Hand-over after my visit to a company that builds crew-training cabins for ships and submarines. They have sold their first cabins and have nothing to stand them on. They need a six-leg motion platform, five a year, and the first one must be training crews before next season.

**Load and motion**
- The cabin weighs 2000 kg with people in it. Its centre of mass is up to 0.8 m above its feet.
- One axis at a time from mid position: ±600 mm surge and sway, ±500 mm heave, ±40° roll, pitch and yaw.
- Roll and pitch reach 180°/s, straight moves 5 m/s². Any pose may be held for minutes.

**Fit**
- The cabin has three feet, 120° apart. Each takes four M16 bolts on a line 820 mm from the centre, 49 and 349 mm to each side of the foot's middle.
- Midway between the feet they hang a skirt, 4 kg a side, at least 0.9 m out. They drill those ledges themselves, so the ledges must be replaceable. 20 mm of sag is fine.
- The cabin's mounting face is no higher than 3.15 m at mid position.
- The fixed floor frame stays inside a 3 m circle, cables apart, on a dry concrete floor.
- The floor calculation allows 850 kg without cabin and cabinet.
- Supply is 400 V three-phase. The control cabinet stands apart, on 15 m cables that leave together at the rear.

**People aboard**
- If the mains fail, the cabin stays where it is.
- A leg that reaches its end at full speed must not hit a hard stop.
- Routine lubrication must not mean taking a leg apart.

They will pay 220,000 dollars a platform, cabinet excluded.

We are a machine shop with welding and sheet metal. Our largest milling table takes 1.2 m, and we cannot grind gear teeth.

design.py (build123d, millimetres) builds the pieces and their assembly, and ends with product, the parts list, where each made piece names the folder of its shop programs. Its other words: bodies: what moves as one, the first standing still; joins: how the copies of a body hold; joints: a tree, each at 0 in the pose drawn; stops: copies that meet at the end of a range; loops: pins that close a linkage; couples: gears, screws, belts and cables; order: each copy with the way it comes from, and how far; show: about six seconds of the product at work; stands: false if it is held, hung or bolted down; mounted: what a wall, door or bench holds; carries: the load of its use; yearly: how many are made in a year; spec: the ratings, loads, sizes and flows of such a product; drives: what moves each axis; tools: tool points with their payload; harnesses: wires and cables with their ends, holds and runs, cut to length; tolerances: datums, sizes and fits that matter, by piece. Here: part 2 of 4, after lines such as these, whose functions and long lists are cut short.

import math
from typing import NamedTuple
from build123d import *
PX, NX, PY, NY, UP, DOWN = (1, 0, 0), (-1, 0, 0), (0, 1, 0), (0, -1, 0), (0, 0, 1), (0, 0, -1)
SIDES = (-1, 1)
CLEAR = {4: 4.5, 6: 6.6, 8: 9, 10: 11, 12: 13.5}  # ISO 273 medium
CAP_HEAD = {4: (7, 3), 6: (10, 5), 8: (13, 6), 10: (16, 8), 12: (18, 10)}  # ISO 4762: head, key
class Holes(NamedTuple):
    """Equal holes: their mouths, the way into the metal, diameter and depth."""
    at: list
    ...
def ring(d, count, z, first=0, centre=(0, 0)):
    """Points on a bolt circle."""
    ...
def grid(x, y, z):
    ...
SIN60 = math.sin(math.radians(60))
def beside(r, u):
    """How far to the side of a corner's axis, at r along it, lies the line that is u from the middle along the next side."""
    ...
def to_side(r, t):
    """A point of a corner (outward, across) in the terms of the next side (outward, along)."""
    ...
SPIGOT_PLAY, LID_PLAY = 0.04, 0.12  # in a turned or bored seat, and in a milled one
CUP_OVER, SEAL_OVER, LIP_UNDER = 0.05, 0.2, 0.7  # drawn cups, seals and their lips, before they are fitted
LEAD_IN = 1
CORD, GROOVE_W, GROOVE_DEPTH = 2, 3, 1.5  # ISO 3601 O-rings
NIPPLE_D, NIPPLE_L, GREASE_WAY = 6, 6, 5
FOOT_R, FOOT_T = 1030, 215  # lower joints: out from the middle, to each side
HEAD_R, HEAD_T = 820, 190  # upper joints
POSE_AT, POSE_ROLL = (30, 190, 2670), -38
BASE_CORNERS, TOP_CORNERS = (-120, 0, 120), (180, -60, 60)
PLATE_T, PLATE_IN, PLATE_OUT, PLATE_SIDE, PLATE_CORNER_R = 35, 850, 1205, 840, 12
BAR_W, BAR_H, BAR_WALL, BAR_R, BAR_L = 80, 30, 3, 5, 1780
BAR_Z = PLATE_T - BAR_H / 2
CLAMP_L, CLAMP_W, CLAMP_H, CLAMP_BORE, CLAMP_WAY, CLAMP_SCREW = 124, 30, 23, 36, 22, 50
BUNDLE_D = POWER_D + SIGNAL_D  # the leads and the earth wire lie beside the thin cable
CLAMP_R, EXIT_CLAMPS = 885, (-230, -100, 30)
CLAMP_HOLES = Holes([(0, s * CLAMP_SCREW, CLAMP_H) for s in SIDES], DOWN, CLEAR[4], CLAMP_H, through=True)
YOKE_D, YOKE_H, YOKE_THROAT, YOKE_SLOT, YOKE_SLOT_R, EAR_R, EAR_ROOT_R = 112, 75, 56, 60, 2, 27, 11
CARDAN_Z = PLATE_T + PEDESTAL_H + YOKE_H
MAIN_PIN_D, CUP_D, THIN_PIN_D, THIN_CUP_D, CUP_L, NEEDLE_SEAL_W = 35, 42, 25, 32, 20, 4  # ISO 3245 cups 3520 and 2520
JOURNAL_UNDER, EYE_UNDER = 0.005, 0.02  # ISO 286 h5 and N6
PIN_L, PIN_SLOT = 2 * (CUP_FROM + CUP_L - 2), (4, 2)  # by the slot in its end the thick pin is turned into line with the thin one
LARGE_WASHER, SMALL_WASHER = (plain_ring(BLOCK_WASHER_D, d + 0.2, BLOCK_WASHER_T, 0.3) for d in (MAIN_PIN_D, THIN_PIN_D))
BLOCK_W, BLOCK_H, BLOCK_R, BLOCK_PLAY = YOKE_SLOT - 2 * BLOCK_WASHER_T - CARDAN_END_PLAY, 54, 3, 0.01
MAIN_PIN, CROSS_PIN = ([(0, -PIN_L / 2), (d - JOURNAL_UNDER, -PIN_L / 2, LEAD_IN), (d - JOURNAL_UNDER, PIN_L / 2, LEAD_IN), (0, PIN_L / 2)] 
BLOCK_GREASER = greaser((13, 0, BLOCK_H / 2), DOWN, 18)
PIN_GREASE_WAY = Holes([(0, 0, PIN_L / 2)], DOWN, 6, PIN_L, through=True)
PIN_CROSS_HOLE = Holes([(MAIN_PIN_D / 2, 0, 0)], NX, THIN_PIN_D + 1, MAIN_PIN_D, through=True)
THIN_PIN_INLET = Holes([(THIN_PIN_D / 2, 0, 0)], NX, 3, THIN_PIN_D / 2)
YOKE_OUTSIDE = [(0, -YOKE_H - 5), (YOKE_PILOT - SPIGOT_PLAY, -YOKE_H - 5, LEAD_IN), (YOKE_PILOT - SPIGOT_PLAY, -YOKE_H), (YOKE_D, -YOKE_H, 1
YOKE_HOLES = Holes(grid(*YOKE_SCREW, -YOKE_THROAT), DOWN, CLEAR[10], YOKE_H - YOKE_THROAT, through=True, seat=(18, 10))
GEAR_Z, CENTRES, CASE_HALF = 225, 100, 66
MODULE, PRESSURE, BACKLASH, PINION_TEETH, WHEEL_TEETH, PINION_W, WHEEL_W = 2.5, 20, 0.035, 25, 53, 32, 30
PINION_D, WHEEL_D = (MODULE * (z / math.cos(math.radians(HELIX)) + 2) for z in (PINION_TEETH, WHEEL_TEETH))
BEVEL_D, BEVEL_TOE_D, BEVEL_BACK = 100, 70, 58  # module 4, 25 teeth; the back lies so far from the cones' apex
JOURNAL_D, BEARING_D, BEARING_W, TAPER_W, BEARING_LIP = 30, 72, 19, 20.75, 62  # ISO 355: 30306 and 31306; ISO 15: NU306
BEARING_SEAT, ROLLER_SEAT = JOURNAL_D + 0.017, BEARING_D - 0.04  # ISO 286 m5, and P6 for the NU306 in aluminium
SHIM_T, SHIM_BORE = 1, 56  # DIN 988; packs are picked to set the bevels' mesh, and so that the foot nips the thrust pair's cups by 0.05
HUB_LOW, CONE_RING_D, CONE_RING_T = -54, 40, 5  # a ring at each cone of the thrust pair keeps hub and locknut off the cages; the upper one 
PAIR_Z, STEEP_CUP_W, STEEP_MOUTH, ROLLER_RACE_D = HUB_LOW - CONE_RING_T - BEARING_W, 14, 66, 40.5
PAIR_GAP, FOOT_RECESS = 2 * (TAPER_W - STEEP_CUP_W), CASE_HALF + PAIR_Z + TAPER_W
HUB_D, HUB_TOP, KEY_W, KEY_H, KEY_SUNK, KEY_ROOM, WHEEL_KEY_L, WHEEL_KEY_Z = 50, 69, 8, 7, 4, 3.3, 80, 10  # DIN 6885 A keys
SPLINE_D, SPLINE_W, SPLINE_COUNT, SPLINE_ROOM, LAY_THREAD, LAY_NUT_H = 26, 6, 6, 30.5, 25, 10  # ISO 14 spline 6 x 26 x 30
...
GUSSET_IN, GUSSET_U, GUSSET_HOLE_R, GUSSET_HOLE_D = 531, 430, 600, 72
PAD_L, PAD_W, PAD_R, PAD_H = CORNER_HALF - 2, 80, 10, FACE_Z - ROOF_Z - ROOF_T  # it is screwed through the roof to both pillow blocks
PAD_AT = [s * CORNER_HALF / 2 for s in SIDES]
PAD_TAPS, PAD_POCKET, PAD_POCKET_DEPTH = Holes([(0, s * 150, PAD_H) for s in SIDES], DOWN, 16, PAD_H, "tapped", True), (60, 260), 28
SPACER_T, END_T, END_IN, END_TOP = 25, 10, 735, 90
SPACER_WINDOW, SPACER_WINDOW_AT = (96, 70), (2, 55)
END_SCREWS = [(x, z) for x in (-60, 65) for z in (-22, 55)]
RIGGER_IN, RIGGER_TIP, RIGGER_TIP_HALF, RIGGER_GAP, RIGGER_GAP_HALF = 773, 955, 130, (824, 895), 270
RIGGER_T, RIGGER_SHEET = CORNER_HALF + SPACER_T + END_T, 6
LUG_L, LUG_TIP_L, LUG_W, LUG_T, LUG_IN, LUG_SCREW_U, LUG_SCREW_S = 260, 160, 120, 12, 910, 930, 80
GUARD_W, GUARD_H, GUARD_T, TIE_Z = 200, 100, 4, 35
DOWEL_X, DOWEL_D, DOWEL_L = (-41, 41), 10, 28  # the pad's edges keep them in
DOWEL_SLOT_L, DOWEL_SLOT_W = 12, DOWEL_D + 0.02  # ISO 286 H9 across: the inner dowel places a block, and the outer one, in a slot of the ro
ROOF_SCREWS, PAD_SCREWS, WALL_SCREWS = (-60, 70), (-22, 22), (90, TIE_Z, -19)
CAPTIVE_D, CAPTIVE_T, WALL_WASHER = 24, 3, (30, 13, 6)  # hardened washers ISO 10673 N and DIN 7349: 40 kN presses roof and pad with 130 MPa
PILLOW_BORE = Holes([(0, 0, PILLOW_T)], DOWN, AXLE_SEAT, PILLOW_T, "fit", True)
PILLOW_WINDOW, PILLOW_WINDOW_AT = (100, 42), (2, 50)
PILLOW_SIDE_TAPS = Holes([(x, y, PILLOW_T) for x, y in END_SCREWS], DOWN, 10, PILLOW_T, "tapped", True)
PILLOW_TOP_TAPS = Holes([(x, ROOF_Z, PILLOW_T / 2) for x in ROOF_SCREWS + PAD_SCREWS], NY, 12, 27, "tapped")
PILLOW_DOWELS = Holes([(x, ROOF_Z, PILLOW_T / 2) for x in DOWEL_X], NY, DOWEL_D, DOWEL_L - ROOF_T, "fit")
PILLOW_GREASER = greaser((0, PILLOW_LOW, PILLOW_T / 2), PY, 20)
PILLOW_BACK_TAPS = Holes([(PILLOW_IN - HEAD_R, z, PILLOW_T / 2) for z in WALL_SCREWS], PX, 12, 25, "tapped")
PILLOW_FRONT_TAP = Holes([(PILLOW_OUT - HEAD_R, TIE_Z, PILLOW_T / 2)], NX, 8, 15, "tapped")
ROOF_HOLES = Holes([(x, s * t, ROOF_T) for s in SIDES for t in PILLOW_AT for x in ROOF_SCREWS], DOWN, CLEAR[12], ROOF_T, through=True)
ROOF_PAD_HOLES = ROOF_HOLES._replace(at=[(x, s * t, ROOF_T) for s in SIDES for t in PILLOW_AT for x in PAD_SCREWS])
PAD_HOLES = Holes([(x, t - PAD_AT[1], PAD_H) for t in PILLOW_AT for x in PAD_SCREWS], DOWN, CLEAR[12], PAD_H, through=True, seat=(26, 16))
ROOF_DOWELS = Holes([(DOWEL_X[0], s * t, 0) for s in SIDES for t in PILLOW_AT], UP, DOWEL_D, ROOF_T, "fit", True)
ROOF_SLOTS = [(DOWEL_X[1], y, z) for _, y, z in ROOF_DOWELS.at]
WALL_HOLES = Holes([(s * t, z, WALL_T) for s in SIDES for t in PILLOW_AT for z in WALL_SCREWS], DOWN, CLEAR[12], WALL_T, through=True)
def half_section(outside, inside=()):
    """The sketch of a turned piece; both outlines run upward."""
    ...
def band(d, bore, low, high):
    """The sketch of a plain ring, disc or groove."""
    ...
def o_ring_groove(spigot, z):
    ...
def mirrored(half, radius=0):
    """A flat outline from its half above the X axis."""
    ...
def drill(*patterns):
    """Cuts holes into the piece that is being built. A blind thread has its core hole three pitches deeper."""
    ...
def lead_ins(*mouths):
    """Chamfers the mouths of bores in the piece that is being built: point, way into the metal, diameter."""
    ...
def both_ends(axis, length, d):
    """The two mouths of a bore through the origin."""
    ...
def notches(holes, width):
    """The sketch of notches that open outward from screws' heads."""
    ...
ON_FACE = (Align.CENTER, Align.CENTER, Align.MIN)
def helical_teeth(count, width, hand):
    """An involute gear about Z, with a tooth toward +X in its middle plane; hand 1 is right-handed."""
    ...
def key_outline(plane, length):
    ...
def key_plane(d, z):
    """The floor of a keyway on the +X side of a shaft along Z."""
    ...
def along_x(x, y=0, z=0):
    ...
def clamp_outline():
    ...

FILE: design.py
def make_cable_clamp():
    """One half of a twin clamp."""
    with BuildPart() as clamp:
        extrude(clamp_outline(), CLAMP_W / 2, both=True)
        chamfer(clamp.edges().filter_by(Plane.YZ), LEAD_IN)
        drill(CLAMP_HOLES)
    return clamp.part


# ======== Lower cardan
def ear_outline():
    """A yoke seen along its pin."""
    with BuildSketch(Plane.XZ) as sketch:
        Circle(EAR_R)
        Rectangle(2 * EAR_R, YOKE_THROAT, align=(Align.CENTER, Align.MAX))
        with Locations((0, -YOKE_THROAT)):
            Rectangle(YOKE_D + 20, YOKE_H, align=(Align.CENTER, Align.MAX))
        fillet([v for v in sketch.vertices() if abs(abs(v.X) - EAR_R) + abs(v.Y + YOKE_THROAT) < 0.01], EAR_ROOT_R)
    return sketch.sketch


def yoke(cup):
    with BuildPart() as fork:
        revolve(half_section(YOKE_OUTSIDE))
        extrude(ear_outline(), YOKE_D, both=True, mode=Mode.INTERSECT)
        with BuildSketch(Plane.YZ):
            RectangleRounded(YOKE_SLOT, 2 * YOKE_THROAT, YOKE_SLOT_R)
        extrude(amount=YOKE_D, both=True, mode=Mode.SUBTRACT)
        Cylinder((cup - EYE_UNDER) / 2, 2 * YOKE_D, rotation=(90, 0, 0), mode=Mode.SUBTRACT)
        lead_ins(*both_ends(PY, YOKE_D, cup - EYE_UNDER))
        drill(YOKE_HOLES)
    return fork.part


def make_base_yoke():
    return yoke(CUP_D)


def make_leg_yoke():
    return yoke(THIN_CUP_D)


def block_outline(stock=0):
    with BuildSketch() as sketch:
        RectangleRounded(BLOCK_W + 2 * stock, BLOCK_W + 2 * stock, BLOCK_R + 3 * stock)
    return sketch.sketch


def make_cross_block():
    with BuildPart() as block:
        extrude(block_outline(), BLOCK_H / 2, both=True)
        Cylinder((MAIN_PIN_D + BLOCK_PLAY) / 2, YOKE_D, rotation=(90, 0, 0), mode=Mode.SUBTRACT)
        Cylinder((THIN_PIN_D + BLOCK_PLAY) / 2, YOKE_D, rotation=(0, 90, 0), mode=Mode.SUBTRACT)
        lead_ins(*both_ends(PY, BLOCK_W, MAIN_PIN_D + BLOCK_PLAY), *both_ends(PX, BLOCK_W, THIN_PIN_D + BLOCK_PLAY))
        drill(*BLOCK_GREASER)
    return block.part


def make_large_cardan_washer():
    with BuildPart() as washer:
        revolve(half_section(*LARGE_WASHER))
    return washer.part


def make_small_cardan_washer():
    with BuildPart() as washer:
        revolve(half_section(*SMALL_WASHER))
    return washer.part


def make_main_pin():
    with BuildPart() as pin:
        revolve(half_section(MAIN_PIN))
        drill(PIN_CROSS_HOLE, PIN_GREASE_WAY)
        with Locations((0, 0, PIN_L / 2 - PIN_SLOT[1])):
            Box(MAIN_PIN_D, *PIN_SLOT, align=ON_FACE, mode=Mode.SUBTRACT)
    return pin.part


def make_cross_pin():
    with BuildPart() as pin:
        revolve(half_section(CROSS_PIN))
        drill(THIN_PIN_INLET, PIN_GREASE_WAY)
    return pin.part


# ======== Helical-bevel gear
def make_foot():
    """Closes the gear housing from below, clamps the thrust pair against its floor, and takes the leg's thrust to the yoke."""
    with BuildPart() as foot:
        revolve(half_section(FOOT_OUTSIDE, FOOT_PILOT + FOOT_SUMP))
        revolve(o_ring_groove(FOOT_BORE, FOOT_GROOVE), mode=Mode.SUBTRACT)
        extrude(notches(FOOT_HOLES, NOTCH_W), -NOTCH_H, mode=Mode.SUBTRACT)
        drill(FOOT_HOLES, FOOT_TAPS, DRAIN_HOLE)
    return foot.part


def housing_body(stock=0):
    """The gear housing's outside: a drum with the port's boss, the barrel and the bell's flange, parted in the plane of the shafts."""
    high, more = CASE_HALF + 12, 12
    narrow = DRUM_D - 2 * high * math.tan(math.radians(DRAFT))
    barrel = [(0, BARREL_IN - more), (COLLAR_D, BARREL_IN - more), (COLLAR_D, BARREL_IN + COLLAR_L, -20), (BARREL_D, BARREL_IN + COLLAR_L + 16, -20), (BARREL_D, BARREL_OUT + more), (0, BARREL_OUT + more)]
    back = BARREL_IN + LAY_FLANGE_T
    flange = [(0, BARREL_IN - more), (LAY_FLANGE_D, BARREL_IN - more), (LAY_FLANGE_D, back, -2), (LAY_BOSS_D, back + 4, -2.5), (LAY_BOSS_D, LAY_CORE_END), (0, LAY_CORE_END)]
    with BuildPart() as body:
        with BuildSketch(), Locations((PORT_BACK, PORT_Y)):
            RectangleRounded(PORT_X + 2 * more - PORT_BACK, PORT_W, 10, align=(Align.MIN, Align.CENTER))
        extrude(amount=PORT_HALF, taper=DRAFT)
        fillet(body.edges().group_by(Axis.Z)[-1], 6)
        mirror(about=Plane.XY)
        revolve(half_section([(0, -high), (narrow, -high), (DRUM_D, 0), (narrow, high), (0, high)]).rotate(Axis.Z, 180))
        revolve(along_x(0, CENTRES) * half_section(barrel), Axis((0, CENTRES, 0), PX))
        seams = [edge for edge in body.edges() if all(abs(math.hypot(p.X, p.Y) + abs(p.Z) * math.tan(math.radians(DRAFT)) - DRUM_D / 2) < 0.01 and abs(p.Z) < CASE_HALF for p in (edge @ 0, edge @ 0.4, edge @ 1))]
        fillet(seams, CAST_R)
        revolve(along_x(0) * band(LAY_BOSS_D, 0, BARREL_IN - more, LAY_CORE_END), Axis.X)
        fillet([edge for edge in body.edges() if edge.geom_type != GeomType.CIRCLE and abs(math.hypot((edge @ 0.5).Y, (edge @ 0.5).Z) - LAY_BOSS_D / 2) < 0.01], 2.5)
        Box(2 * DRUM_D, 2 * DRUM_D, 2 * (CASE_HALF + stock), mode=Mode.INTERSECT)
        revolve(along_x(0) * half_section(flange), Axis.X)
        with BuildSketch():
            Polygon((BARREL_IN - stock, -DRUM_D), (PORT_X + stock, -DRUM_D), (PORT_X + stock, 20), (BARREL_OUT + stock, 20), (BARREL_OUT + stock, DRUM_D), (BARREL_IN - stock, DRUM_D), align=None)
        extrude(amount=DRUM_D / 2, both=True, taper=1.2 if stock else 0, mode=Mode.INTERSECT)
    return body.part


def housing_room():
    """What stays as cast inside: the bevel gears' chamber, the oil room in the barrel and the way to the port."""
    with BuildPart() as room:
        revolve(half_section([(0, CHAMBER_Z[0]), (CHAMBER_D, CHAMBER_Z[0], -5), (CHAMBER_D, CHAMBER_Z[1] - 5), (CHAMBER_D - 10, CHAMBER_Z[1]), (0, CHAMBER_Z[1])]))
        revolve(along_x(0) * half_section(LAY_CORE), Axis.X)
        for y, d, (start, end) in ((CENTRES, BARREL_CORE_D, BARREL_CORE), (LAY_CORE_D / 2, OIL_WAY, (BARREL_IN + LAY_SEAT_L + CAST_R, LAY_CORE_END))):
            revolve(along_x(0, y) * half_section([(0, start), (d, start, -CAST_R), (d, end, -CAST_R), (0, end)]), Axis((0, y, 0), PX))
        with Locations(along_x(0, PORT_Y)):
            Cylinder(PORT_CORE_D / 2, PORT_X, align=ON_FACE)
    return room.part


def make_gear_housing():
    with BuildPart() as housing:
        add(housing_body())
        add(housing_room(), mode=Mode.SUBTRACT)
        revolve(band(TOP_BORE, 0, CHAMBER_Z[1] - 5, CASE_HALF), mode=Mode.SUBTRACT)
        drill(Holes([(0, 0, -CASE_HALF)], UP, BEARING_LIP, CASE_HALF, seat=(FOOT_BORE, FOOT_RECESS)))
        bores = [((BARREL_IN, 0, 0), PX, LAY_BORE), ((BARREL_OUT, CENTRES, 0), NX, BARREL_BORE), ((PORT_X, PORT_Y, 0), NX, PORT_D)]
        drill(*[Holes([mouth], way, d, depth) for (mouth, way, d), depth in zip(bores, (LAY_SEAT_L + CAST_R, BARREL_OUT - BARREL_CORE[1], PORT_DEPTH))])
        lead_ins(((0, 0, CASE_HALF), DOWN, TOP_BORE), ((0, 0, -CASE_HALF), UP, FOOT_BORE), *bores)
        drill(CASE_TOP_TAPS, CASE_FOOT_TAPS, CASE_BELL_TAPS, CASE_CARRIER_TAPS, CASE_CAP_TAPS, CASE_PORT_TAPS)
    return housing.part


def make_thrust_housing():
    """Lid of the gear housing, with the screw's guide bearing, its seal and the pocket of the lower crush tube."""
    with BuildPart() as lid:
        revolve(half_section(THRUST_OUTSIDE, THRUST_INSIDE + THRUST_POCKET))
        revolve(o_ring_groove(TOP_BORE, THRUST_GROOVE), mode=Mode.SUBTRACT)
        drill(THRUST_HOLES, THRUST_TAPS, CLIP_TAPS, VENT_TAP, VENT_WAY, *THRUST_GREASER)
    return lid.part


def under_teeth(rows, tip):
    """A gear blank's outline, taken in to below the roots."""
    return [(row[0] - 6 * MODULE if row[0] == tip else row[0], *row[1:]) for row in rows]


def splines(tip):
    with BuildSketch() as sketch, PolarLocations(0, SPLINE_COUNT // 2, angular_range=180):
        Rectangle(tip, SPLINE_W)
    return sketch.sketch


def make_wheel():
    with BuildPart() as wheel:
        add(helical_teeth(WHEEL_TEETH, WHEEL_W, -1))
        Cylinder(HUB_D / 2, WHEEL_W, mode=Mode.SUBTRACT)
        revolve(half_section(under_teeth(WHEEL_OUTSIDE, WHEEL_D), WHEEL_INSIDE))
        extrude(splines(SPLINE_ROOM), WHEEL_ENDS[1], both=True, mode=Mode.SUBTRACT)
        for side in SIDES:
            revolve(band(WHEEL_RIM_D, HUB_D, side * WHEEL_WEB / 2, side * WHEEL_W), mode=Mode.SUBTRACT)
        drill(WHEEL_HOLES)
    return wheel.part


def make_pinion_shaft():
    """Hollow: it sits on the motor's shaft and key, and an end screw draws it against the shoulder."""
    with BuildPart() as pinion:
        add(helical_teeth(PINION_TEETH, PINION_W, 1))
        Cylinder(PINION_HUB_D / 2, PINION_W, mode=Mode.SUBTRACT)
        revolve(half_section(under_teeth(PINION_OUTSIDE, PINION_D), PINION_INSIDE))
        Box(MOTOR_SHAFT_D / 2 + KEY_ROOM, MOTOR_KEY_W, 2 * PINION_L, align=(Align.MIN, Align.CENTER, Align.CENTER), mode=Mode.SUBTRACT)
    return pinion.part


def bell_outline(flange=False, stock=0):
    """Round both gears; with the motor's square flange, if asked."""
    with BuildSketch() as sketch:
        Circle(LAY_FLANGE_D / 2 + stock)
        with Locations((CENTRES, 0)):
            if flange:
                RectangleRounded(MOTOR_W, MOTOR_W, MOTOR_CORNER_R)
            else:
                Circle(BELL_D / 2 + stock)
        fillet([v for v in sketch.vertices() if 0 < v.X < CENTRES], BELL_BLEND)
    return sketch.sketch


def make_motor_bell():
    """Case of the helical pair, drawn about the wheel's axis from the motor's face; it centres on the bearing carrier."""
    with BuildPart() as bell:
        extrude(bell_outline(), BELL_L)
        extrude(bell_outline(flange=True), BELL_FLANGE_T)
        for x, d, start, end in WHEEL_ROOMS + PINION_ROOMS:
            with Locations((x, 0, start)):
                Cylinder(d / 2, end - start, align=ON_FACE, mode=Mode.SUBTRACT)
        lead_ins(((CENTRES, 0, 0), UP, MOTOR_PILOT))
        drill(BELL_HOLES, BELL_TAPS, BELL_DRAIN, GLASS_TAP)
    return bell.part


def make_bearing_carrier():
    """Holds the bevel pinion in two tapered roller bearings, back to back."""
    with BuildPart() as carrier:
        revolve(half_section(CARRIER_OUTSIDE, CARRIER_INSIDE))
        drill(CARRIER_HOLES, CARRIER_OIL_WAYS)
    return carrier.part


def make_barrel_cap():
    with BuildPart() as cap:
        revolve(half_section(CAP_OUTSIDE, CAP_INSIDE))
        revolve(o_ring_groove(BARREL_BORE, CAP_GROOVE), mode=Mode.SUBTRACT)
        drill(CAP_HOLES, CAP_JACKS)
    return cap.part


def make_port_cover():
    """Closes the port through which the teeth's contact is checked."""
    with BuildPart() as cover:
        revolve(half_section(PORT_OUTSIDE))
        revolve(o_ring_groove(PORT_D, PORT_GROOVE), mode=Mode.SUBTRACT)
        drill(PORT_HOLES, PORT_JACKS)
    return cover.part

# ======== Tube and rod
def make_tube_socket():
    with BuildPart() as socket:
        revolve(half_section(SOCKET_OUTSIDE, SOCKET_INSIDE))
        extrude(notches(SOCKET_HOLES, NOTCH_W), SOCKET_CONE, mode=Mode.SUBTRACT)
        drill(SOCKET_HOLES, BREATHER_TAP)
    return socket.part


def make_tube():
    with BuildPart() as tube:
        revolve(band(TUBE_D, TUBE_BORE, 0, TUBE_TOP - TUBE_Z))
        drill(*TUBE_HOLES)
    return tube.part


def make_sensor_sleeve():
    with BuildPart() as sleeve:
        revolve(half_section(SLEEVE_OUTSIDE, SLEEVE_INSIDE))
        drill(SLEEVE_TAP)
    return sleeve.part


def boss_outline():
    with BuildSketch() as sketch:
        Rectangle(TUBE_D / 2 + BOSS_H, BOSS_W, align=(Align.MIN, Align.CENTER))
        Circle(TUBE_D / 2 + 0.05, mode=Mode.SUBTRACT)
    return sketch.sketch


def make_grease_boss():
    """A saddle, drawn about the tube's axis."""
    with BuildPart() as boss:
        extrude(boss_outline(), BOSS_W / 2, both=True)
        drill(BOSS_TAP)
    return boss.part


def make_guide_head():
    with BuildPart() as head:
        revolve(half_section(GUIDE_OUTSIDE, GUIDE_INSIDE))
        revolve(band(GLAND_THREAD, 0, GUIDE_L - GLAND_THREAD_L - 2 * FINE, GUIDE_L), mode=Mode.SUBTRACT)
        revolve(half_section(GUIDE_RELIEF), mode=Mode.SUBTRACT)
        drill(GUIDE_TAP)
    return head.part


def make_gland():
    with BuildPart() as gland:
        revolve(half_section(GLAND_OUTSIDE, GLAND_INSIDE))
        revolve(band(FELT_D, 0, FELT_Z, FELT_Z + FELT_W), mode=Mode.SUBTRACT)
        drill(GLAND_HOLES, OILER_HOLE)
    return gland.part


def make_piston():
    """Carries the ball nut and the guide band."""
    with BuildPart() as piston:
        revolve(half_section(PISTON_OUTSIDE, PISTON_INSIDE))
        revolve(band(TUBE_BORE, BAND_SEAT, BAND_Z, BAND_Z + BAND_L + BAND_PLAY), mode=Mode.SUBTRACT)
        revolve(band(ROD_D, RELIEF_D, *spigot_relief(PISTON_L, 1)), mode=Mode.SUBTRACT)
        drill(PISTON_TAPS, *PISTON_VENTS, *PISTON_PIN_HOLES, *[holes for pair in PISTON_GREASERS for holes in pair])
    return piston.part


def make_timing_shim():
    with BuildPart() as shim:
        revolve(band(ROD_D, TIMING_BORE, 0, TIMING_T))
    return shim.part


def make_guide_band():
    """Split: it is sprung into its groove, and grows into its gap as it warms."""
    with BuildPart() as guide:
        revolve(half_section(*GUIDE_BAND))
        Box(BAND_D, BAND_GAP, 3 * BAND_L, align=(Align.MIN, Align.CENTER, Align.CENTER), mode=Mode.SUBTRACT)
    return guide.part


def make_tip_bush():
    """Slides in the rod without turning; the screw's tip runs in its two ball bearings."""
    with BuildPart() as bush:
        revolve(half_section(TIP_OUTSIDE, TIP_INSIDE))
        drill(TIP_VENTS)
    return bush.part


def make_lower_buffer():
    with BuildPart() as buffer:
        revolve(band(*LOW_BUFFER, 0, BUFFER_L))
    return buffer.part


def make_upper_buffer():
    with BuildPart() as buffer:
        revolve(band(*HIGH_BUFFER, 0, BUFFER_L))
    return buffer.part


def make_rod():
    with BuildPart() as rod:
        revolve(half_section(ROD_OUTSIDE))
        with Locations((0, 0, 0), (0, 0, ROD_L)):
            Cylinder(ROD_SEAT / 2, 2 * ROD_SEAT_L, mode=Mode.SUBTRACT)
            Cylinder(ROD_THREAD / 2, 2 * ROD_TAP_L, mode=Mode.SUBTRACT)
        drill(*ROD_PIN_HOLES)
    return rod.part


def needle_seats(near, far):
    """Cuts two seats along X, each with a lead-in and a shoulder, into the piece that is being built."""
    mouths = [((near, 0, 0), PX, NEEDLE_SEAT), ((far, 0, 0), NX, NEEDLE_SEAT)]
    drill(Holes([(near, 0, 0)], PX, NEEDLE_LIP, far - near), *[Holes([point], way, d, NEEDLE_DEPTH) for point, way, d in mouths])
    lead_ins(*mouths)


def make_rod_head():
    with BuildPart() as head:
        revolve(half_section(HEAD_OUTSIDE, HEAD_INSIDE))
        revolve(band(ROD_D, RELIEF_D, *spigot_relief(-HEAD_L, -1)), mode=Mode.SUBTRACT)
        Box(HEAD_FLATS, 2 * HEAD_D, 4 * HEAD_L, mode=Mode.INTERSECT)
        needle_seats(-HEAD_FLATS / 2, HEAD_FLATS / 2)
        drill(*HEAD_GREASER, *HEAD_PIN_HOLES)
    return head.part


# ======== Upper gimbal
def cradle_outline():
    return mirrored([(y, CRADLE_W / 2) for y in CRADLE_ENDS], CRADLE_R)


def cradle_window():
    return mirrored([(y, WINDOW_W / 2) for y in WINDOW], WINDOW_R)


def make_cradle():
    """The gimbal's ring: it rocks about X between two pillow blocks, and the rod's head swings in its window about Y."""
    with BuildPart() as cradle:
        extrude(cradle_outline(), CRADLE_H / 2, both=True)
        chamfer(cradle.edges().filter_by(Plane.XY), CRADLE_EDGE)
        extrude(cradle_window(), CRADLE_H, both=True, mode=Mode.SUBTRACT)
        with Locations(Pos(WINDOW[1], 0, -CRADLE_RELIEF_Z) * Rot(0, 90 - SWING, 0)):
            Box(CRADLE_H, CRADLE_RELIEF_W, CRADLE_H / 2, align=(Align.CENTER, Align.CENTER, Align.MAX), mode=Mode.SUBTRACT)
        needle_seats(*CRADLE_ENDS)
        Cylinder(PIN_D / 2, 2 * CRADLE_W, rotation=(90, 0, 0), mode=Mode.SUBTRACT)
        lead_ins(*both_ends(PY, CRADLE_W, PIN_D))
        drill(*CRADLE_DOWELS)
    return cradle.part


def make_head_pin():
    with BuildPart() as pin:
        revolve(half_section(HEAD_PIN))
        drill(*HEAD_PIN_TAPS)
    return pin.part


def make_pin_cap():
    with BuildPart() as cap:
        revolve(half_section(*PIN_CAP))
        drill(CAP_DOWEL_HOLE)
    return cap.part


def make_thrust_washer():
    with BuildPart() as washer:
        revolve(half_section(*THRUST_WASHER))
    return washer.part


def make_stub_axle():
    """Its shoulder lies behind the thrust washer, and the next block or the spacer behind its end."""
    with BuildPart() as axle:
        revolve(half_section(STUB_AXLE))
        revolve(band(*AXLE_GROOVE), mode=Mode.SUBTRACT)
        drill(*AXLE_WAYS)
    return axle.part


def cheek_outline(inner=PILLOW_IN, top=ROOF_Z, low=CHEEK_LOW, radius=CHEEK_R):
    """Side view of the plates that stand across a corner, about the gimbal's axle."""
    with BuildSketch() as sketch:
        with Locations((inner - HEAD_R, low)):
            Rectangle(PILLOW_OUT - inner, top - low, align=(Align.MIN, Align.MIN))
        fillet(sketch.vertices().group_by(Axis.Y)[0], radius)
    return sketch.sketch


def window(size, *middles):
    with BuildSketch() as sketch, Locations(*middles):
        RectangleRounded(*size, WINDOW_R)
    return sketch.sketch


def pillow_outline():
    return cheek_outline(low=PILLOW_LOW, radius=PILLOW_R)


def make_pillow_block():
    with BuildPart() as block:
        extrude(pillow_outline(), PILLOW_T)
        extrude(window(PILLOW_WINDOW, PILLOW_WINDOW_AT), PILLOW_T, mode=Mode.SUBTRACT)
        drill(PILLOW_BORE, PILLOW_SIDE_TAPS, PILLOW_TOP_TAPS, PILLOW_DOWELS, PILLOW_BACK_TAPS, PILLOW_FRONT_TAP, *PILLOW_GREASER)
        lead_ins(((0, 0, PILLOW_T), DOWN, AXLE_SEAT), ((0, 0, 0), UP, AXLE_SEAT))
    return block.part


SPACER_HOLES = Holes([(x, y, SPACER_T) for x, y in END_SCREWS], DOWN, CLEAR[10], SPACER_T, through=True)


def make_spacer_plate():
    with BuildPart() as plate:
        extrude(cheek_outline(), SPACER_T)
        extrude(window(SPACER_WINDOW, SPACER_WINDOW_AT), SPACER_T, mode=Mode.SUBTRACT)
        drill(SPACER_HOLES)
    return plate.part


def make_guard_plate():
    with BuildPart() as plate:
        with BuildSketch():
            RectangleRounded(GUARD_W, GUARD_H, 10)
            with Locations(*[(s * PILLOW_AT[0], 0) for s in SIDES]):
                Circle(CLEAR[8] / 2, mode=Mode.SUBTRACT)
        extrude(amount=GUARD_T)
    return plate.part


# ======== Upper frame: flat pieces are drawn about the frame's middle, with X outward
def to_wall(u):
    """Half the length that a line along a side has between the two corner walls."""
    return beside(u, WALL_R)


def make_side_plate():
    with BuildPart() as plate:
        extrude(mirrored([(u, to_wall(u)) for u in (SIDE_IN, SIDE_OUT)]), SHEET_T, dir=UP)
    return plate.part


def keel_leg(way):
    """One leg of the keel, laid flat: X from the ridge, Y along it. way: 1 the outer leg, -1 the inner."""
    def end(x):
        return to_wall(KEEL_U + (way * x + (KEEL_T if way < 0 else 0)) / math.sqrt(2))
    start = KEEL_BEND + KEEL_T
    with BuildSketch() as sketch:
        add(mirrored([(start, KEEL_RIDGE_HALF), (KEEL_LEG, end(KEEL_LEG))]))
        if way > 0:
            with Locations((KEEL_HOLE_AT, 0)), GridLocations(1, KEEL_HOLE_PITCH, 1, 3):
                Circle(KEEL_HOLE_D / 2, mode=Mode.SUBTRACT)
        else:
            with Locations((KEEL_SLOT_AT, 0)), GridLocations(1, KEEL_SLOT[0] + KEEL_BRIDGE, 1, 2):
                RectangleRounded(*KEEL_SLOT[::-1], 10, mode=Mode.SUBTRACT)
    return sketch.sketch


KEEL_RIDGE_HALF = to_wall(KEEL_U + (KEEL_BEND + KEEL_T) / math.sqrt(2))


def make_keel():
    """A bent angle under each side: the outer leg lies along X, the inner along Z."""
    outer = KEEL_BEND + KEEL_T
    with BuildPart() as keel:
        with BuildSketch(Plane.XZ):
            with Locations((outer, outer)):
                Circle(outer)
                Circle(KEEL_BEND, mode=Mode.SUBTRACT)
            Rectangle(2 * outer, 2 * outer, mode=Mode.INTERSECT)
        extrude(amount=KEEL_RIDGE_HALF, both=True)
        extrude(keel_leg(1), KEEL_T, dir=UP)
        extrude(Plane((0, 0, 0), x_dir=UP, z_dir=PX) * keel_leg(-1), KEEL_T, dir=PX)
    return keel.part


def make_beam():
    with BuildPart() as beam:
        with BuildSketch(Plane.XZ):
            RectangleRounded(BEAM_W, BEAM_H, BEAM_R)
            RectangleRounded(BEAM_W - 2 * BEAM_WALL, BEAM_H - 2 * BEAM_WALL, BEAM_R - BEAM_WALL, mode=Mode.SUBTRACT)
        extrude(amount=WALL_R, both=True)
        extrude(mirrored([(s * BEAM_W, to_wall(BEAM_U + s * BEAM_W)) for s in SIDES]), BEAM_H, both=True, mode=Mode.INTERSECT)
    return beam.part


def make_gusset():
    with BuildPart() as gusset:
        extrude(mirrored([(r, beside(r, GUSSET_U)) for r in (GUSSET_IN, WALL_R)], 3), SHEET_T, dir=UP)
        with Locations((GUSSET_HOLE_R, 0)):
            Hole(GUSSET_HOLE_D / 2)
    return gusset.part


def wall_outline():
    with BuildSketch() as sketch:
        with Locations((0, WALL_LOW)):
            Rectangle(2 * CORNER_HALF, ROOF_Z - WALL_LOW, align=(Align.CENTER, Align.MIN))
        add(window(WALL_VENT, *[(s * beside(WALL_R, BEAM_U), ROOF_Z - BEAM_H / 2) for s in SIDES]), mode=Mode.SUBTRACT)
    return sketch.sketch


def make_corner_wall():
    with BuildPart() as wall:
        extrude(wall_outline(), WALL_T)
        drill(WALL_HOLES)
    return wall.part


def make_wall_shim():
    with BuildPart() as shim:
        with BuildSketch():
            with Locations((0, WALL_LOW)):
                RectangleRounded(PILLOW_T - 1, ROOF_Z - WALL_LOW, 2, align=(Align.CENTER, Align.MIN))
            with Locations(*[(0, z) for z in WALL_SCREWS]):
                Circle(CLEAR[12] / 2, mode=Mode.SUBTRACT)
        extrude(amount=WALL_SHIM_T)
    return shim.part


def roof_outline():
    return mirrored([(r - HEAD_R, CORNER_HALF) for r in (PILLOW_IN, PILLOW_OUT)], 5)


def roof_windows():
    # Each pad's pocket runs on through the roof
    return [Pos(0, t) * pad_pocket() for t in PAD_AT]


def roof_slots():
    with BuildSketch() as sketch:
        SlotOverall(DOWEL_SLOT_L, DOWEL_SLOT_W)
    return [Pos(point) * sketch.sketch for point in ROOF_SLOTS]


def make_corner_roof():
    with BuildPart() as roof:
        extrude(roof_outline(), ROOF_T, dir=UP)
        for opening in roof_windows() + roof_slots():
            extrude(opening, ROOF_T, dir=UP, mode=Mode.SUBTRACT)
        drill(ROOF_HOLES, ROOF_PAD_HOLES, ROOF_DOWELS)
    return roof.part


def pad_outline():
    return mirrored([(s * PAD_W / 2, PAD_L / 2) for s in SIDES], PAD_R)


def pad_pocket():
    return mirrored([(s * PAD_POCKET[0] / 2, PAD_POCKET[1] / 2) for s in SIDES], 12)


def make_payload_pad():
    with BuildPart() as pad:
        extrude(pad_outline(), PAD_H, dir=UP)
        extrude(pad_pocket(), PAD_POCKET_DEPTH, dir=UP, mode=Mode.SUBTRACT)
        drill(PAD_TAPS, PAD_HOLES)
    return pad.part


LUG_SCREWS = [(LUG_SCREW_U, s * LUG_SCREW_S) for s in SIDES]
RIGGER_TAPS = Holes([(u, s, RIGGER_SHEET) for u, s in LUG_SCREWS], DOWN, 8, RIGGER_SHEET, "tapped", True)


def outrigger_outline():
    root = to_side(2 * (RIGGER_IN - RIGGER_T * SIN60), RIGGER_T)
    with BuildSketch() as sketch:
        add(mirrored([root, to_side(PILLOW_OUT, RIGGER_T), (RIGGER_TIP, RIGGER_TIP_HALF)]))
        add(mirrored([(RIGGER_GAP[0], RIGGER_GAP_HALF), (RIGGER_GAP[1], 0)], 4), mode=Mode.SUBTRACT)
    return sketch.sketch


def make_outrigger():
    with BuildPart() as plate:
        extrude(outrigger_outline(), RIGGER_SHEET, dir=UP)
        drill(RIGGER_TAPS)
    return plate.part


def make_outrigger_end():
    with BuildPart() as plate:
        extrude(cheek_outline(END_IN, END_TOP), END_T)
        with Locations(*END_SCREWS):
            Hole(6)
    return plate.part


def make_lug():
    with BuildPart() as lug:
        extrude(mirrored([(LUG_IN, LUG_L / 2), (RIGGER_TIP + 20, LUG_L / 2), (LUG_IN + LUG_W, LUG_TIP_L / 2)], 6), LUG_T, dir=UP)
        with Locations(*LUG_SCREWS):
            Hole(5)
    return lug.part


# ======== Bought parts
def make_cap_screw(d, length):
    head, key = CAP_HEAD[d]
    with BuildPart() as screw:
        revolve(half_section([(0, -length), (d, -length, 0.6), (d, 0), (head, 0), (head, d, d / 10), (0, d)]))
        with BuildSketch(Plane.XY.offset(d)):
            RegularPolygon(key / 2, 6, major_radius=False)
        extrude(amount=-0.55 * d, mode=Mode.SUBTRACT)
    return screw.part


def make_washer_screw(length):
    """M12 with a captive washer, whose underside is Z = 0."""
    with BuildPart() as screw:
        with Locations((0, 0, CAPTIVE_T)):
            add(make_cap_screw(12, length))
        Cylinder(CAPTIVE_D / 2, CAPTIVE_T, align=ON_FACE)
    return screw.part


def make_sunk_screw():
    with BuildPart() as screw:
        revolve(half_section([(0, -25), (10, -25, 1), (10, -6.2), (22.4, 0), (0, 0)]))
        with BuildSketch():
            RegularPolygon(3, 6, major_radius=False)
        extrude(amount=-4.4, mode=Mode.SUBTRACT)
    return screw.part


def make_round(*outlines):
    """A bought part that is round all over."""
    with BuildPart() as part:
        revolve(half_section(*outlines))
    return part.part


def make_dowel():
    """With a thread to pull it by; Z = 0 is that end."""
    return make_round([(0, -DOWEL_L), (DOWEL_D + 0.015, -DOWEL_L, LEAD_IN), (DOWEL_D + 0.015, 0, 0.5), (6, 0), (6, -10), (0, -10)])


def make_rod_pin():
    """Tapped right through, so that a screw jacks it out; Z = 0 is its outer end."""
    return make_round([(4, -ROD_PIN_L), (ROD_PIN_D + 0.015, -ROD_PIN_L, 0.8), (ROD_PIN_D + 0.015, 0, 0.3), (4, 0)])


def make_cap_dowel():
    return make_round([(0, 0), (CAP_DOWEL_D, 0, 0.4), (CAP_DOWEL_D, CAP_DOWEL_L, 0.4), (0, CAP_DOWEL_L)])


def make_oiler():
    """A sprung ball shuts its mouth."""
    return make_round([(4, -OILER_D), (OILER_D + 0.03, -OILER_D, 0.5), (OILER_D + 0.03, 0), (3, 0), (3, -0.6), (0, -0.2), (0, -2), (4, -2)])


def make_needle_cup(bore, d, length, end=1.5):
    return make_round([(bore, 0), (d + CUP_OVER, 0, 0.5), (d + CUP_OVER, length, 1), (0, length), (0, length - end), (bore, length - end)])


def make_ring(d, bore, length):
    with BuildPart() as part:
        revolve(band(d, bore, 0, length))
    return part.part


def make_needle_seal(bore, d):
    """Its lip is at the bottom, and faces away from the needles so that old grease can leave."""
    return make_round([(d - 2, 0), (d + SEAL_OVER, 0), (d + SEAL_OVER, NEEDLE_SEAL_W), (bore + 1.5, NEEDLE_SEAL_W), (bore - LIP_UNDER, 1), (bore + 0.8, 0.3), (bore + 2, 0.3), (bore + 3, NEEDLE_SEAL_W - 1), (d - 2, NEEDLE_SEAL_W - 1)])


def make_lip_seal(bore, d):
    """Its lip and its open side are at the bottom."""
    return make_round([(d - 3, 0), (d + SEAL_OVER, 0), (d + SEAL_OVER, SEAL_W), (bore + 2, SEAL_W), (bore - LIP_UNDER, 1.5), (bore + 1, 0), (bore + 4, 0), (bore + 4, SEAL_W - 2), (d - 3, SEAL_W - 2)])


def make_felt_ring():
    """Cut across once, and laid into its groove."""
    return make_ring(FELT_D, ROD_D - 0.4, FELT_W)


def make_scraper():
    return make_round([(ROD_D + 3, 0), (SCRAPER_D + SEAL_OVER, 0), (SCRAPER_D + SEAL_OVER, SEAL_W), (ROD_D + 5, SEAL_W), (ROD_D + 1, 10), (ROD_D, 10)])


O_RINGS = {"Foot seal": FOOT_BORE - 2 * GROOVE_DEPTH, "Lid seal": TOP_BORE - 2 * GROOVE_DEPTH, "Cap seal": BARREL_BORE - 2 * GROOVE_DEPTH, "Port seal": PORT_D - 2 * GROOVE_DEPTH, "Bell seal": CARRIER_D, "Motor seal": MOTOR_SEAL_BORE}


def make_o_ring(name):
    with BuildPart() as seal:
        Torus((O_RINGS[name] + CORD) / 2, CORD / 2)
    return seal.part


TAPER_CONE = [(JOURNAL_D, 0), (50, 0), (50, 2), (63, 4.75), (56, 18), (44, 18), (44, BEARING_W), (JOURNAL_D, BEARING_W)]  # with its rollers
TAPER_CUP = [(63.1, 4.75), (BEARING_D, 4.75), (BEARING_D, TAPER_W, 1), (56.1, TAPER_W), (56.1, 18)]
STEEP_CONE = [(JOURNAL_D, 0), (53, 0), (53, 2), (STEEP_MOUTH - 0.1, PAIR_GAP / 2), (53.9, 17.7), (CONE_RING_D, 17.7), (CONE_RING_D, BEARING_W), (JOURNAL_D, BEARING_W)]
STEEP_CUP = [(STEEP_MOUTH, PAIR_GAP / 2), (BEARING_D, PAIR_GAP / 2), (BEARING_D, TAPER_W, 1), (54, TAPER_W), (54, 17.7)]


def make_shim():
    return make_ring(BEARING_D - 0.2, SHIM_BORE, SHIM_T)


def make_cone_ring():
    return make_ring(CONE_RING_D, JOURNAL_D + 0.1, CONE_RING_T)


def bevel_teeth(way):
    """A bevel gear from its toe to its back."""
    return [(BEVEL_TOE_D, way * (BEVEL_TOE_D / 2 + 0.15)), (BEVEL_D, way * (BEVEL_D / 2 + 0.15)), (2 * (BEVEL_D - BEVEL_BACK), way * BEVEL_BACK)]


def make_bevel_wheel():
    """Its hub reaches from bearing to bearing, and is the seal's land."""
    bore = JOURNAL_D + 0.02
    with BuildPart() as wheel:
        revolve(half_section([(bore, HUB_LOW), (46, HUB_LOW), (46, BEVEL_TOE_D / 2 + 0.15), *bevel_teeth(1), (HUB_D, BEVEL_BACK), (HUB_D, HUB_TOP, LEAD_IN), (bore, HUB_TOP, LEAD_IN)]))
        Box(JOURNAL_D / 2 + KEY_ROOM, KEY_W, 2 * HUB_TOP, align=(Align.MIN, Align.CENTER, Align.CENTER), mode=Mode.SUBTRACT)
    return wheel.part


def make_bevel_pinion():
    """In one piece with its shaft; Z = 0 is the cones' apex."""
    end, spline = LAY_NUT_X - 3, LAY_NUT_X + LAY_NUT_H + 3
    with BuildPart() as pinion:
        extrude(Pos(0, 0, spline) * splines(JOURNAL_D - 0.8), LAY_BACK + 1 - spline)
        revolve(half_section([(0, end), (LAY_THREAD, end, 1), (LAY_THREAD, spline), (SPLINE_D - 0.02, spline), (SPLINE_D - 0.02, LAY_BACK + 1), (BEARING_SEAT, LAY_BACK + 1), (BEARING_SEAT, -BEVEL_BACK), *bevel_teeth(-1)[::-1], (0, -BEVEL_TOE_D / 2 - 0.15)]))
    return pinion.part


def make_key(length):
    with BuildPart() as key:
        extrude(key_outline(Plane.XY, length), KEY_H)
    return key.part


LOCKNUT_Z = GEAR_Z + PAIR_Z - BEARING_W - CONE_RING_T - LOCKNUT_H
CIRCLIP_Z = SCREW_TO + TIP_L

def make_ball_screw():
    """Its maker finishes the ends; drawn at its heights in the leg."""
    seat, collar = LOCKNUT_Z + LOCKNUT_H + 2, GEAR_Z + HUB_TOP + BEARING_W
    with BuildPart() as screw:
        revolve(half_section([(0, SCREW_FROM), (JOURNAL_D, SCREW_FROM, 1), (JOURNAL_D, seat), (BEARING_SEAT, seat + 1), (BEARING_SEAT, collar), (SCREW_D, collar, 1),
                              (SCREW_D, SCREW_TO - TIP_STEP_L, 1), (TIP_STEP_D, SCREW_TO - TIP_STEP_L), (TIP_STEP_D, SCREW_TO), (TIP_D, SCREW_TO), (TIP_D, CIRCLIP_Z + TIP_END, 1), (0, CIRCLIP_Z + TIP_END)]))
        revolve(band(TIP_D, 23.9, CIRCLIP_Z, CIRCLIP_Z + 1.3), mode=Mode.SUBTRACT)  # DIN 471
        extrude(key_outline(key_plane(JOURNAL_D, GEAR_Z + WHEEL_KEY_Z), WHEEL_KEY_L), KEY_H, mode=Mode.SUBTRACT)
    return screw.part


def make_ball_nut():
    """Its lower end dips into the crush tube, and is shorter than what is left of that when it is spent."""
    (low, high), body, bore = NUT_ENDS, NUT_D - SPIGOT_PLAY, SCREW_D + 0.1
    with BuildPart() as nut:
        revolve(half_section([(bore, low), (body, low, 1), (body, 0), (NUT_FLANGE_D, 0, 0.5), (NUT_FLANGE_D, NUT_FLANGE_T), (body, NUT_FLANGE_T), (body, high, 1), (bore, high)]))
        revolve(band(NUT_D, NUT_D - 3, NUT_GROOVE - 3, NUT_GROOVE + 3), mode=Mode.SUBTRACT)
        drill(NUT_HOLES, Holes(AIR_WAYS, UP, AIR_WAY_D, NUT_FLANGE_T), Holes([(NUT_D / 2, 0, NUT_GROOVE)], NX, 4, NUT_D / 2))
    return nut.part


def make_locknut(bore, d, height):
    with BuildPart() as nut:
        revolve(half_section([(bore, 0), (d, 0, 1), (d, height, 1), (bore, height)]))
        with PolarLocations(d / 2, 4):
            Box(4, 5, 3 * height, mode=Mode.SUBTRACT)
    return nut.part


def make_circlip():
    with BuildPart() as clip:
        revolve(band(31, 23.9, 0, 1.2))
        with Locations((14, 0)):
            Box(8, 3, 4, mode=Mode.SUBTRACT)
    return clip.part


# Inside the motor, from the flange back: stator, brake, encoder, fan
STATOR_Z, STATOR_D, ROTOR_D, BRAKE_Z, BRAKE_D, ENCODER_Z, ENCODER_D, FAN_Z, FAN_D, MOTOR_SHOULDER = (-250, -24), 150, 102, (-318, -252), 148, (-348, -322), 58, (-390, -365), 140, 40
STACK_Z = (STATOR_Z[0] + 18, STATOR_Z[1] - 18)  # 20 kPa in the air gap gives the stall torque
DISC_D, DISC_Z = 134, [(BRAKE_Z[1] - z - 6, BRAKE_Z[1] - z) for z in (7, 18)]  # the brake has two discs, and so four friction faces


def make_motor_case():
    """The fan draws through the grille in its cowl, and blows along the four flutes."""
    cowl = ENCODER_Z[0] - 8
    with BuildPart() as case:
        with BuildSketch():
            RectangleRounded(MOTOR_W, MOTOR_W, MOTOR_CORNER_R)
        extrude(amount=-MOTOR_L)
        with BuildSketch(Plane.XY.offset(-MOTOR_FLANGE_T)), Locations(*[(x, y) for x, y, _ in grid(MOTOR_W / 2, MOTOR_W / 2, 0)]):
            RectangleRounded(56, 56, 9)
        extrude(amount=cowl + 3 + MOTOR_FLANGE_T, mode=Mode.SUBTRACT)
        for seam in (STATOR_Z[1], STATOR_Z[0] + 8, ENCODER_Z[1]):
            with BuildSketch(Plane.XY.offset(seam)):
                Rectangle(2 * MOTOR_W, 2 * MOTOR_W)
                Rectangle(MOTOR_W - 3, MOTOR_W - 3, mode=Mode.SUBTRACT)
            extrude(amount=2, mode=Mode.SUBTRACT)
        with BuildSketch(Plane((0, MOTOR_W / 2 - 2, BOX_L / 2 - MOTOR_L), x_dir=PX, z_dir=PY)):
            RectangleRounded(BOX_W, BOX_L, 6)
        extrude(amount=BOX_TOP - MOTOR_W / 2 - 10)
        with BuildSketch(Plane((0, BOX_TOP, BOX_L / 2 - MOTOR_L), x_dir=PX, z_dir=PY)):
            RectangleRounded(BOX_W + 4, BOX_L + 4, 8)
        extrude(amount=-12)
        chamfer(case.edges().group_by(Axis.Y)[-1], 3)
        for x, d in ((POWER_SOCKET, 35), (SIGNAL_SOCKET, 23)):
            with Locations((x, SOCKET_H, BOX_L - MOTOR_L)):
                Cylinder(d / 2, SOCKET_L, align=ON_FACE)
        revolve(band(MOTOR_PILOT - SPIGOT_PLAY, 0, 0, MOTOR_PILOT_L))
        shaft = MOTOR_SHOULDER + 0.1
        revolve(half_section([(0, cowl + 3), (100, cowl + 3), (100, ENCODER_Z[1]), (shaft, ENCODER_Z[1]), (shaft, BRAKE_Z[0]), (STATOR_D, BRAKE_Z[0]), (STATOR_D, STATOR_Z[1] + 5), (shaft, STATOR_Z[1] + 5),
                              (shaft, -2), (PINION_HUB_D + 4, -2), (PINION_HUB_D + 4, 4), (0, 4)]), mode=Mode.SUBTRACT)
        with BuildSketch(Plane.XY.offset(FAN_Z[0])):
            RectangleRounded(MOTOR_W - 6, MOTOR_W - 6, MOTOR_CORNER_R - 3)
        extrude(amount=cowl - FAN_Z[0], mode=Mode.SUBTRACT)
        with BuildSketch(Plane.XY.offset(-MOTOR_L)), GridLocations(1, 12, 1, 10):
            Rectangle(110, 8)
        extrude(amount=MOTOR_L + FAN_Z[0], mode=Mode.SUBTRACT)
        with BuildSketch(Plane.XY.offset(cowl)), GridLocations(MOTOR_W - 33, MOTOR_W - 33, 2, 2), GridLocations(1, 11, 1, 2):
            Rectangle(19, 8)
        extrude(amount=3, mode=Mode.SUBTRACT)
        drill(Holes(ring(MOTOR_PCD, 4, 0, 45), DOWN, CLEAR[10], MOTOR_FLANGE_T))
    return case.part


def make_motor_fan():
    with BuildPart() as fan:
        with BuildSketch(Plane.XY.offset(FAN_Z[0])):
            RectangleRounded(FAN_D, FAN_D, 10)
            Circle(FAN_D / 2 - 2, mode=Mode.SUBTRACT)
            Circle(FAN_D / 5)
            with PolarLocations(FAN_D / 3 - 1, 7):
                Rectangle(FAN_D / 3, 3)
        extrude(amount=FAN_Z[1] - FAN_Z[0])
    return fan.part


def make_motor_stator():
    (back, front), (low, high) = STATOR_Z, STACK_Z
    return make_round([(ROTOR_D + 8, back), (STATOR_D - 8, back, 5), (STATOR_D - 8, low), (STATOR_D, low), (STATOR_D, high), (STATOR_D - 8, high), (STATOR_D - 8, front, 5), (ROTOR_D + 8, front), (ROTOR_D + 2, high), (ROTOR_D + 2, low)])


def make_motor_rotor():
    shaft, (low, high) = MOTOR_SHOULDER, STACK_Z
    with BuildPart() as rotor:
        revolve(half_section([(0, ENCODER_Z[0] + 10), (12, ENCODER_Z[0] + 10), (12, ENCODER_Z[1] + 0.1), (shaft, ENCODER_Z[1] + 0.1), (shaft, low), (ROTOR_D, low), (ROTOR_D, high), (shaft, high),
                              (shaft, 0), (MOTOR_SHAFT_D, 0), (MOTOR_SHAFT_D, MOTOR_SHAFT_L, 1), (0, MOTOR_SHAFT_L)]))
        drill(Holes(ring(64, 8, high), DOWN, 16, high - low))
        for disc in DISC_Z:
            revolve(band(DISC_D, 0, *disc))
        with BuildSketch(key_plane(MOTOR_SHAFT_D, MOTOR_SHAFT_L / 2)):
            SlotOverall(50, MOTOR_KEY_W)
        extrude(amount=KEY_H)
        drill(SHAFT_TAP)
    return rotor.part


def make_motor_brake():
    with BuildPart() as brake:
        revolve(band(BRAKE_D, MOTOR_SHOULDER + 2, *BRAKE_Z))
        for low, high in DISC_Z:
            revolve(band(DISC_D + 4, 0, low - 0.3, high + 0.3), mode=Mode.SUBTRACT)
    return brake.part


def make_motor_encoder():
    back, front = ENCODER_Z
    return make_round([(0, back), (ENCODER_D, back, 2), (ENCODER_D, front), (12.1, front), (12.1, back + 9), (0, back + 9)])


def make_fitting(outline, across, low, high):
    """A round fitting with a hexagon."""
    with BuildPart() as fitting:
        revolve(half_section(outline))
        with BuildSketch(Plane.XY.offset(low)):
            RegularPolygon(across / 2, 6, major_radius=False)
        extrude(amount=high - low)
    return fitting.part


def make_anchor():
    # Stud, washer and nut, without the length that is bonded into the floor
    return make_fitting([(0, -PLATE_T), (20, -PLATE_T), (20, 0), (37, 0), (37, 3), (20, 3), (20, 27, 2), (0, 27)], 30, 3, 21)


def make_flush_nipple():
    return make_fitting([(0, -NIPPLE_L), (NIPPLE_D, -NIPPLE_L, 0.6), (NIPPLE_D, 3), (4, 3), (0, 2.6)], 7, 0, 2.5)


def make_elbow_nipple():
    """Its head points along Y."""
    with BuildPart() as nipple:
        add(make_fitting([(0, -NIPPLE_L), (NIPPLE_D, -NIPPLE_L, 0.6), (NIPPLE_D, 1), (0, 1)], 9, 0, 14))
        revolve(Plane((0, 0, 10), x_dir=PX, z_dir=PY) * half_section([(0, 0), (4.5, 0), (4.5, 9), (6.5, 10.5), (6.5, 12), (3, 14), (0, 14)]), Axis((0, 0, 10), PY))
    return nipple.part


def make_vent_plug():
    """A hollow plug; air passes under its cap."""
    with BuildPart() as plug:
        add(make_fitting([(0, -9), (12, -9, 1), (12, 0), (17, 0), (17, 2), (10, 2), (10, 11), (16, 11), (16, 15, 2), (0, 15)], 17, 2, 7))
        drill(Holes([(0, 0, -9)], UP, 6, 20), Holes([(-5, 0, 9)], PX, 3, 10))
    return plug.part


def make_sight_glass():
    return make_fitting([(0, -9), (20, -9, 1), (20, 0), (26, 0), (26, 2), (16, 2), (16, 9, 1), (0, 9)], 24, 2, 8)


def make_clamp_insert():
    """Slit along one side, so that it goes round the bundle."""
    half, rim = CLAMP_W / 2, CLAMP_BORE + 5
    with BuildPart() as insert:
        revolve(half_section([(BUNDLE_D + 3, -half - 3), (rim, -half - 3), (rim, -half), (CLAMP_BORE, -half), (CLAMP_BORE, half), (rim, half), (rim, half + 3), (BUNDLE_D + 3, half + 3), (BUNDLE_D, half), (BUNDLE_D, -half)]))
        Box(rim, 0.2, 2 * CLAMP_W, align=(Align.MIN, Align.CENTER, Align.CENTER), mode=Mode.SUBTRACT)
    return insert.part


def make_floor_screw():
    # Without the length that is in the floor
    return make_fitting([(0, -CLIP_TAB), (6, -CLIP_TAB), (6, 0), (13, 0), (13, 1.2), (0, 1.2)], 10, 1.2, 6)


def make_breather():
    """A slotted ring with wire gauze across its bore."""
    with BuildPart() as breather:
        with BuildSketch(Plane.XY.offset(1.5)):
            Circle(8)
            with GridLocations(2.5, 2.5, 5, 5):
                Rectangle(2, 2, mode=Mode.SUBTRACT)
        extrude(amount=0.5)
        revolve(half_section([(12, -8), (16, -8, 1), (16, 0), (20, 0), (20, 4, 1), (12, 4)]))
        with Locations((0, 0, 4)):
            Box(20, 2, 3, mode=Mode.SUBTRACT)
    return breather.part


def make_plug(d, length, collar, key):
    with BuildPart() as plug:
        revolve(half_section([(0, -length), (d, -length, 1), (d, 0), (collar, 0), (collar, 3, 0.5), (0, 3)]))
        with BuildSketch(Plane.XY.offset(3)):
            RegularPolygon(key / 2, 6, major_radius=False)
        extrude(amount=-key, mode=Mode.SUBTRACT)
    return plug.part


def make_sensor():
    return make_round([(0, 0), (12, 0, 0.5), (12, SENSOR_L, 0.5), (0, SENSOR_L)])


def make_sensor_nut():
    with BuildPart() as nut:
        with BuildSketch():
            RegularPolygon(8.5, 6, major_radius=False)
            Circle(6, mode=Mode.SUBTRACT)
        extrude(amount=4)
    return nut.part


def make_cable_clip():
    # An open band that is wrapped round the bundle, drawn shut
    with BuildPart() as clip:
        with BuildSketch(Plane.XZ):
            with Locations((-CLIP_W / 2, 0)):
                Rectangle(CLIP_REACH + CLIP_W / 2, CLIP_TAB, align=(Align.MIN, Align.MIN))
            with Locations((CLIP_REACH, CLIP_D / 2)):
                Circle(CLIP_D / 2 - 0.1)
                Circle(BUNDLE_D / 2, mode=Mode.SUBTRACT)
        extrude(amount=CLIP_W / 2, both=True)
        Hole(CLEAR[6] / 2)
    return clip.part


def make_tie_mount():
    """It sticks to the tube; drawn about the tube's axis."""
    with BuildPart() as mount:
        Box(TUBE_D / 2 + MOUNT_H, MOUNT_W, MOUNT_L, align=(Align.MIN, Align.CENTER, Align.CENTER))
        Cylinder(TUBE_D / 2, MOUNT_L, mode=Mode.SUBTRACT)
        with Locations((TUBE_D / 2 + MOUNT_H / 2, 0, 0)):
            Box(1.6, MOUNT_W, 4.5, mode=Mode.SUBTRACT)
    return mount.part


def make_bar_plug():
    # Its gripping ribs are drawn pressed flat
    with BuildPart() as plug:
        with BuildSketch():
            RectangleRounded(BAR_W, BAR_H, BAR_R)
        extrude(amount=4)
        with BuildSketch():
            RectangleRounded(BAR_W - 2 * BAR_WALL, BAR_H - 2 * BAR_WALL, BAR_R - BAR_WALL)
            Rectangle(BAR_W - 3 * BAR_WALL, BAR_H - 3 * BAR_WALL, mode=Mode.SUBTRACT)
        extrude(amount=-14)
    return plug.part


# ======== Where things stand
TOP = Pos(POSE_AT) * Rot(POSE_ROLL, 0, 0)
PLATES = [Rot(0, 0, a) * Pos(FOOT_R, 0, 0) for a in BASE_CORNERS]
BARS = [Rot(0, 0, a) * Pos(PLATE_SIDE + BAR_W / 2, 0, BAR_Z) for a in TOP_CORNERS]
CORNERS = [TOP * Rot(0, 0, a) for a in TOP_CORNERS]
FLANKS = [TOP * Rot(0, 0, a) for a in BASE_CORNERS]
CLAMPS = [plate * Pos(CLAMP_R - FOOT_R, 0, PLATE_T + CLAMP_H) for plate in PLATES] + [BARS[2] * Pos(0, a, BAR_H / 2 + CLAMP_H) for a in EXIT_CLAMPS]
HANDS = SIDES * 3  # the side of its upper corner on which each leg ends
FEET = [PLATES[(k - 1) // 2] * Pos(0, -hand * FOOT_T, CARDAN_Z) for k, hand in enumerate(HANDS)]
HEADS = [Rot(0, 0, TOP_CORNERS[k // 2]) * Pos(HEAD_R, hand * HEAD_T, 0) for k, hand in enumerate(HANDS)]


def leg_lines(top):
    """From each lower joint to its upper joint, for a place of the upper frame."""
    return [(top * head).position - foot.position for foot, head in zip(FEET, HEADS)]


def cardan(mount, line):
    """The places of a cardan's middle part and of the leg's end; the first axis is the mount's Y."""
    first = Plane(mount).y_dir
    second = first.cross(line).normalized()
    return Plane(mount.position, second, second.cross(first)).location, Plane(mount.position, second, line).location


LINES = leg_lines(TOP)
CROSSES, LEGS = zip(*[cardan(foot, line) for foot, line in zip(FEET, LINES)])
GIMBALS, RODS = zip(*[cardan(TOP * head, line) for head, line in zip(HEADS, LINES)])
CRADLES = [gimbal * Rot(0, 0, 90 * hand) for gimbal, hand in zip(GIMBALS, HANDS)]
CASES = [leg * Pos(0, 0, GEAR_Z) for leg in LEGS]
SHAFTS = [case * along_x(0, CENTRES).location for case in CASES]
FLIP = Rot(180, 0, 0)


def up(z):
    return Pos(0, 0, z)


def facing(point, way):
    return Plane(point, z_dir=way).location


def within(frames, *places):
    """Each of the places in each of the frames."""
    return [frame * place for frame in frames for place in places or [Pos()]]


def seats(holes):
    """Where the heads of screws or plugs bear in these holes."""
    way = Vector(holes.way)
    return [facing(Vector(point) + way * (holes.seat[1] if holes.seat else 0), -way) for point in holes.at]


def upright(t, thickness):
    """A plate across a corner, with its middle at t."""
    return Pos(HEAD_R, t + thickness / 2, 0) * Rot(90, 0, 0)


def cable_clamps(k):
    """The clamps on the corner plate and on the rear bar that the cables of leg k pass."""
    corner = (k - 1) // 2 % 3
    return CLAMPS[corner], CLAMPS[3 + (1, 0, 2)[corner]]


def floor_way(k, share):
    """A place on the way of those cables over the floor, with X toward the neighbouring bundle."""
    near, far = cable_clamps(k)
    way = Bezier(*[(frame * Pos(x, 0, 0)).position for frame, x in ((near, 0), (near, -CABLE_SWEEP), (far, -CABLE_SWEEP), (far, 0))])
    aside = Vector(UP).cross(way % share) * HANDS[k]
    ramp = min(min(share, 1 - share) * way.length / CABLE_RAMP, 1)
    drop = (near.position.Z - FLOOR_Z) * (1 - math.cos(math.pi * ramp)) / 2
    return Plane(way @ share + aside * CLAMP_WAY - Vector(0, 0, drop), -aside, UP).location


FLOOR_CLIPS = [floor_way(k, share) * Pos(-CLIP_REACH, 0, -FLOOR_Z) for k in range(6) for share in FLOOR_STOPS]
PEDESTALS = within(FEET, up(PLATE_T - CARDAN_Z))
LEG_YOKES = within(LEGS, Rot(0, 0, 90) * FLIP)
FOOT_COVERS, LIDS, SOCKETS, GLANDS = (within(LEGS, up(z)) for z in (YOKE_H, THRUST_Z, SOCKET_Z, GLAND_Z))
LAYS = within(CASES, along_x(0).location)
BELLS, CAPS, MOTORS = within(LAYS, up(MOTOR_X)), within(SHAFTS, up(BARREL_OUT)), within(SHAFTS, up(MOTOR_X))
CLIPS = [lid * Rot(0, 0, hand * CLIP_ANGLE) * Pos(CLIP_PCD / 2, 0, FLANGE_T) * Rot(0, 0, CLIP_SWIVEL[hand]) for lid, hand in zip(LIDS, HANDS)]
MOUNTS = [Rot(0, 0, MOUNT_ANGLE) * Pos((SLEEVE_D - TUBE_D) / 2 * (z < SLEEVE_Z + SLEEVE_L), 0, z) for z in MOUNT_Z]
SENSORS = [up(z) * facing(Vector(way) * face, way) for z, way, face in zip(SENSOR_Z, SENSOR_WAYS, SENSOR_FACES)]
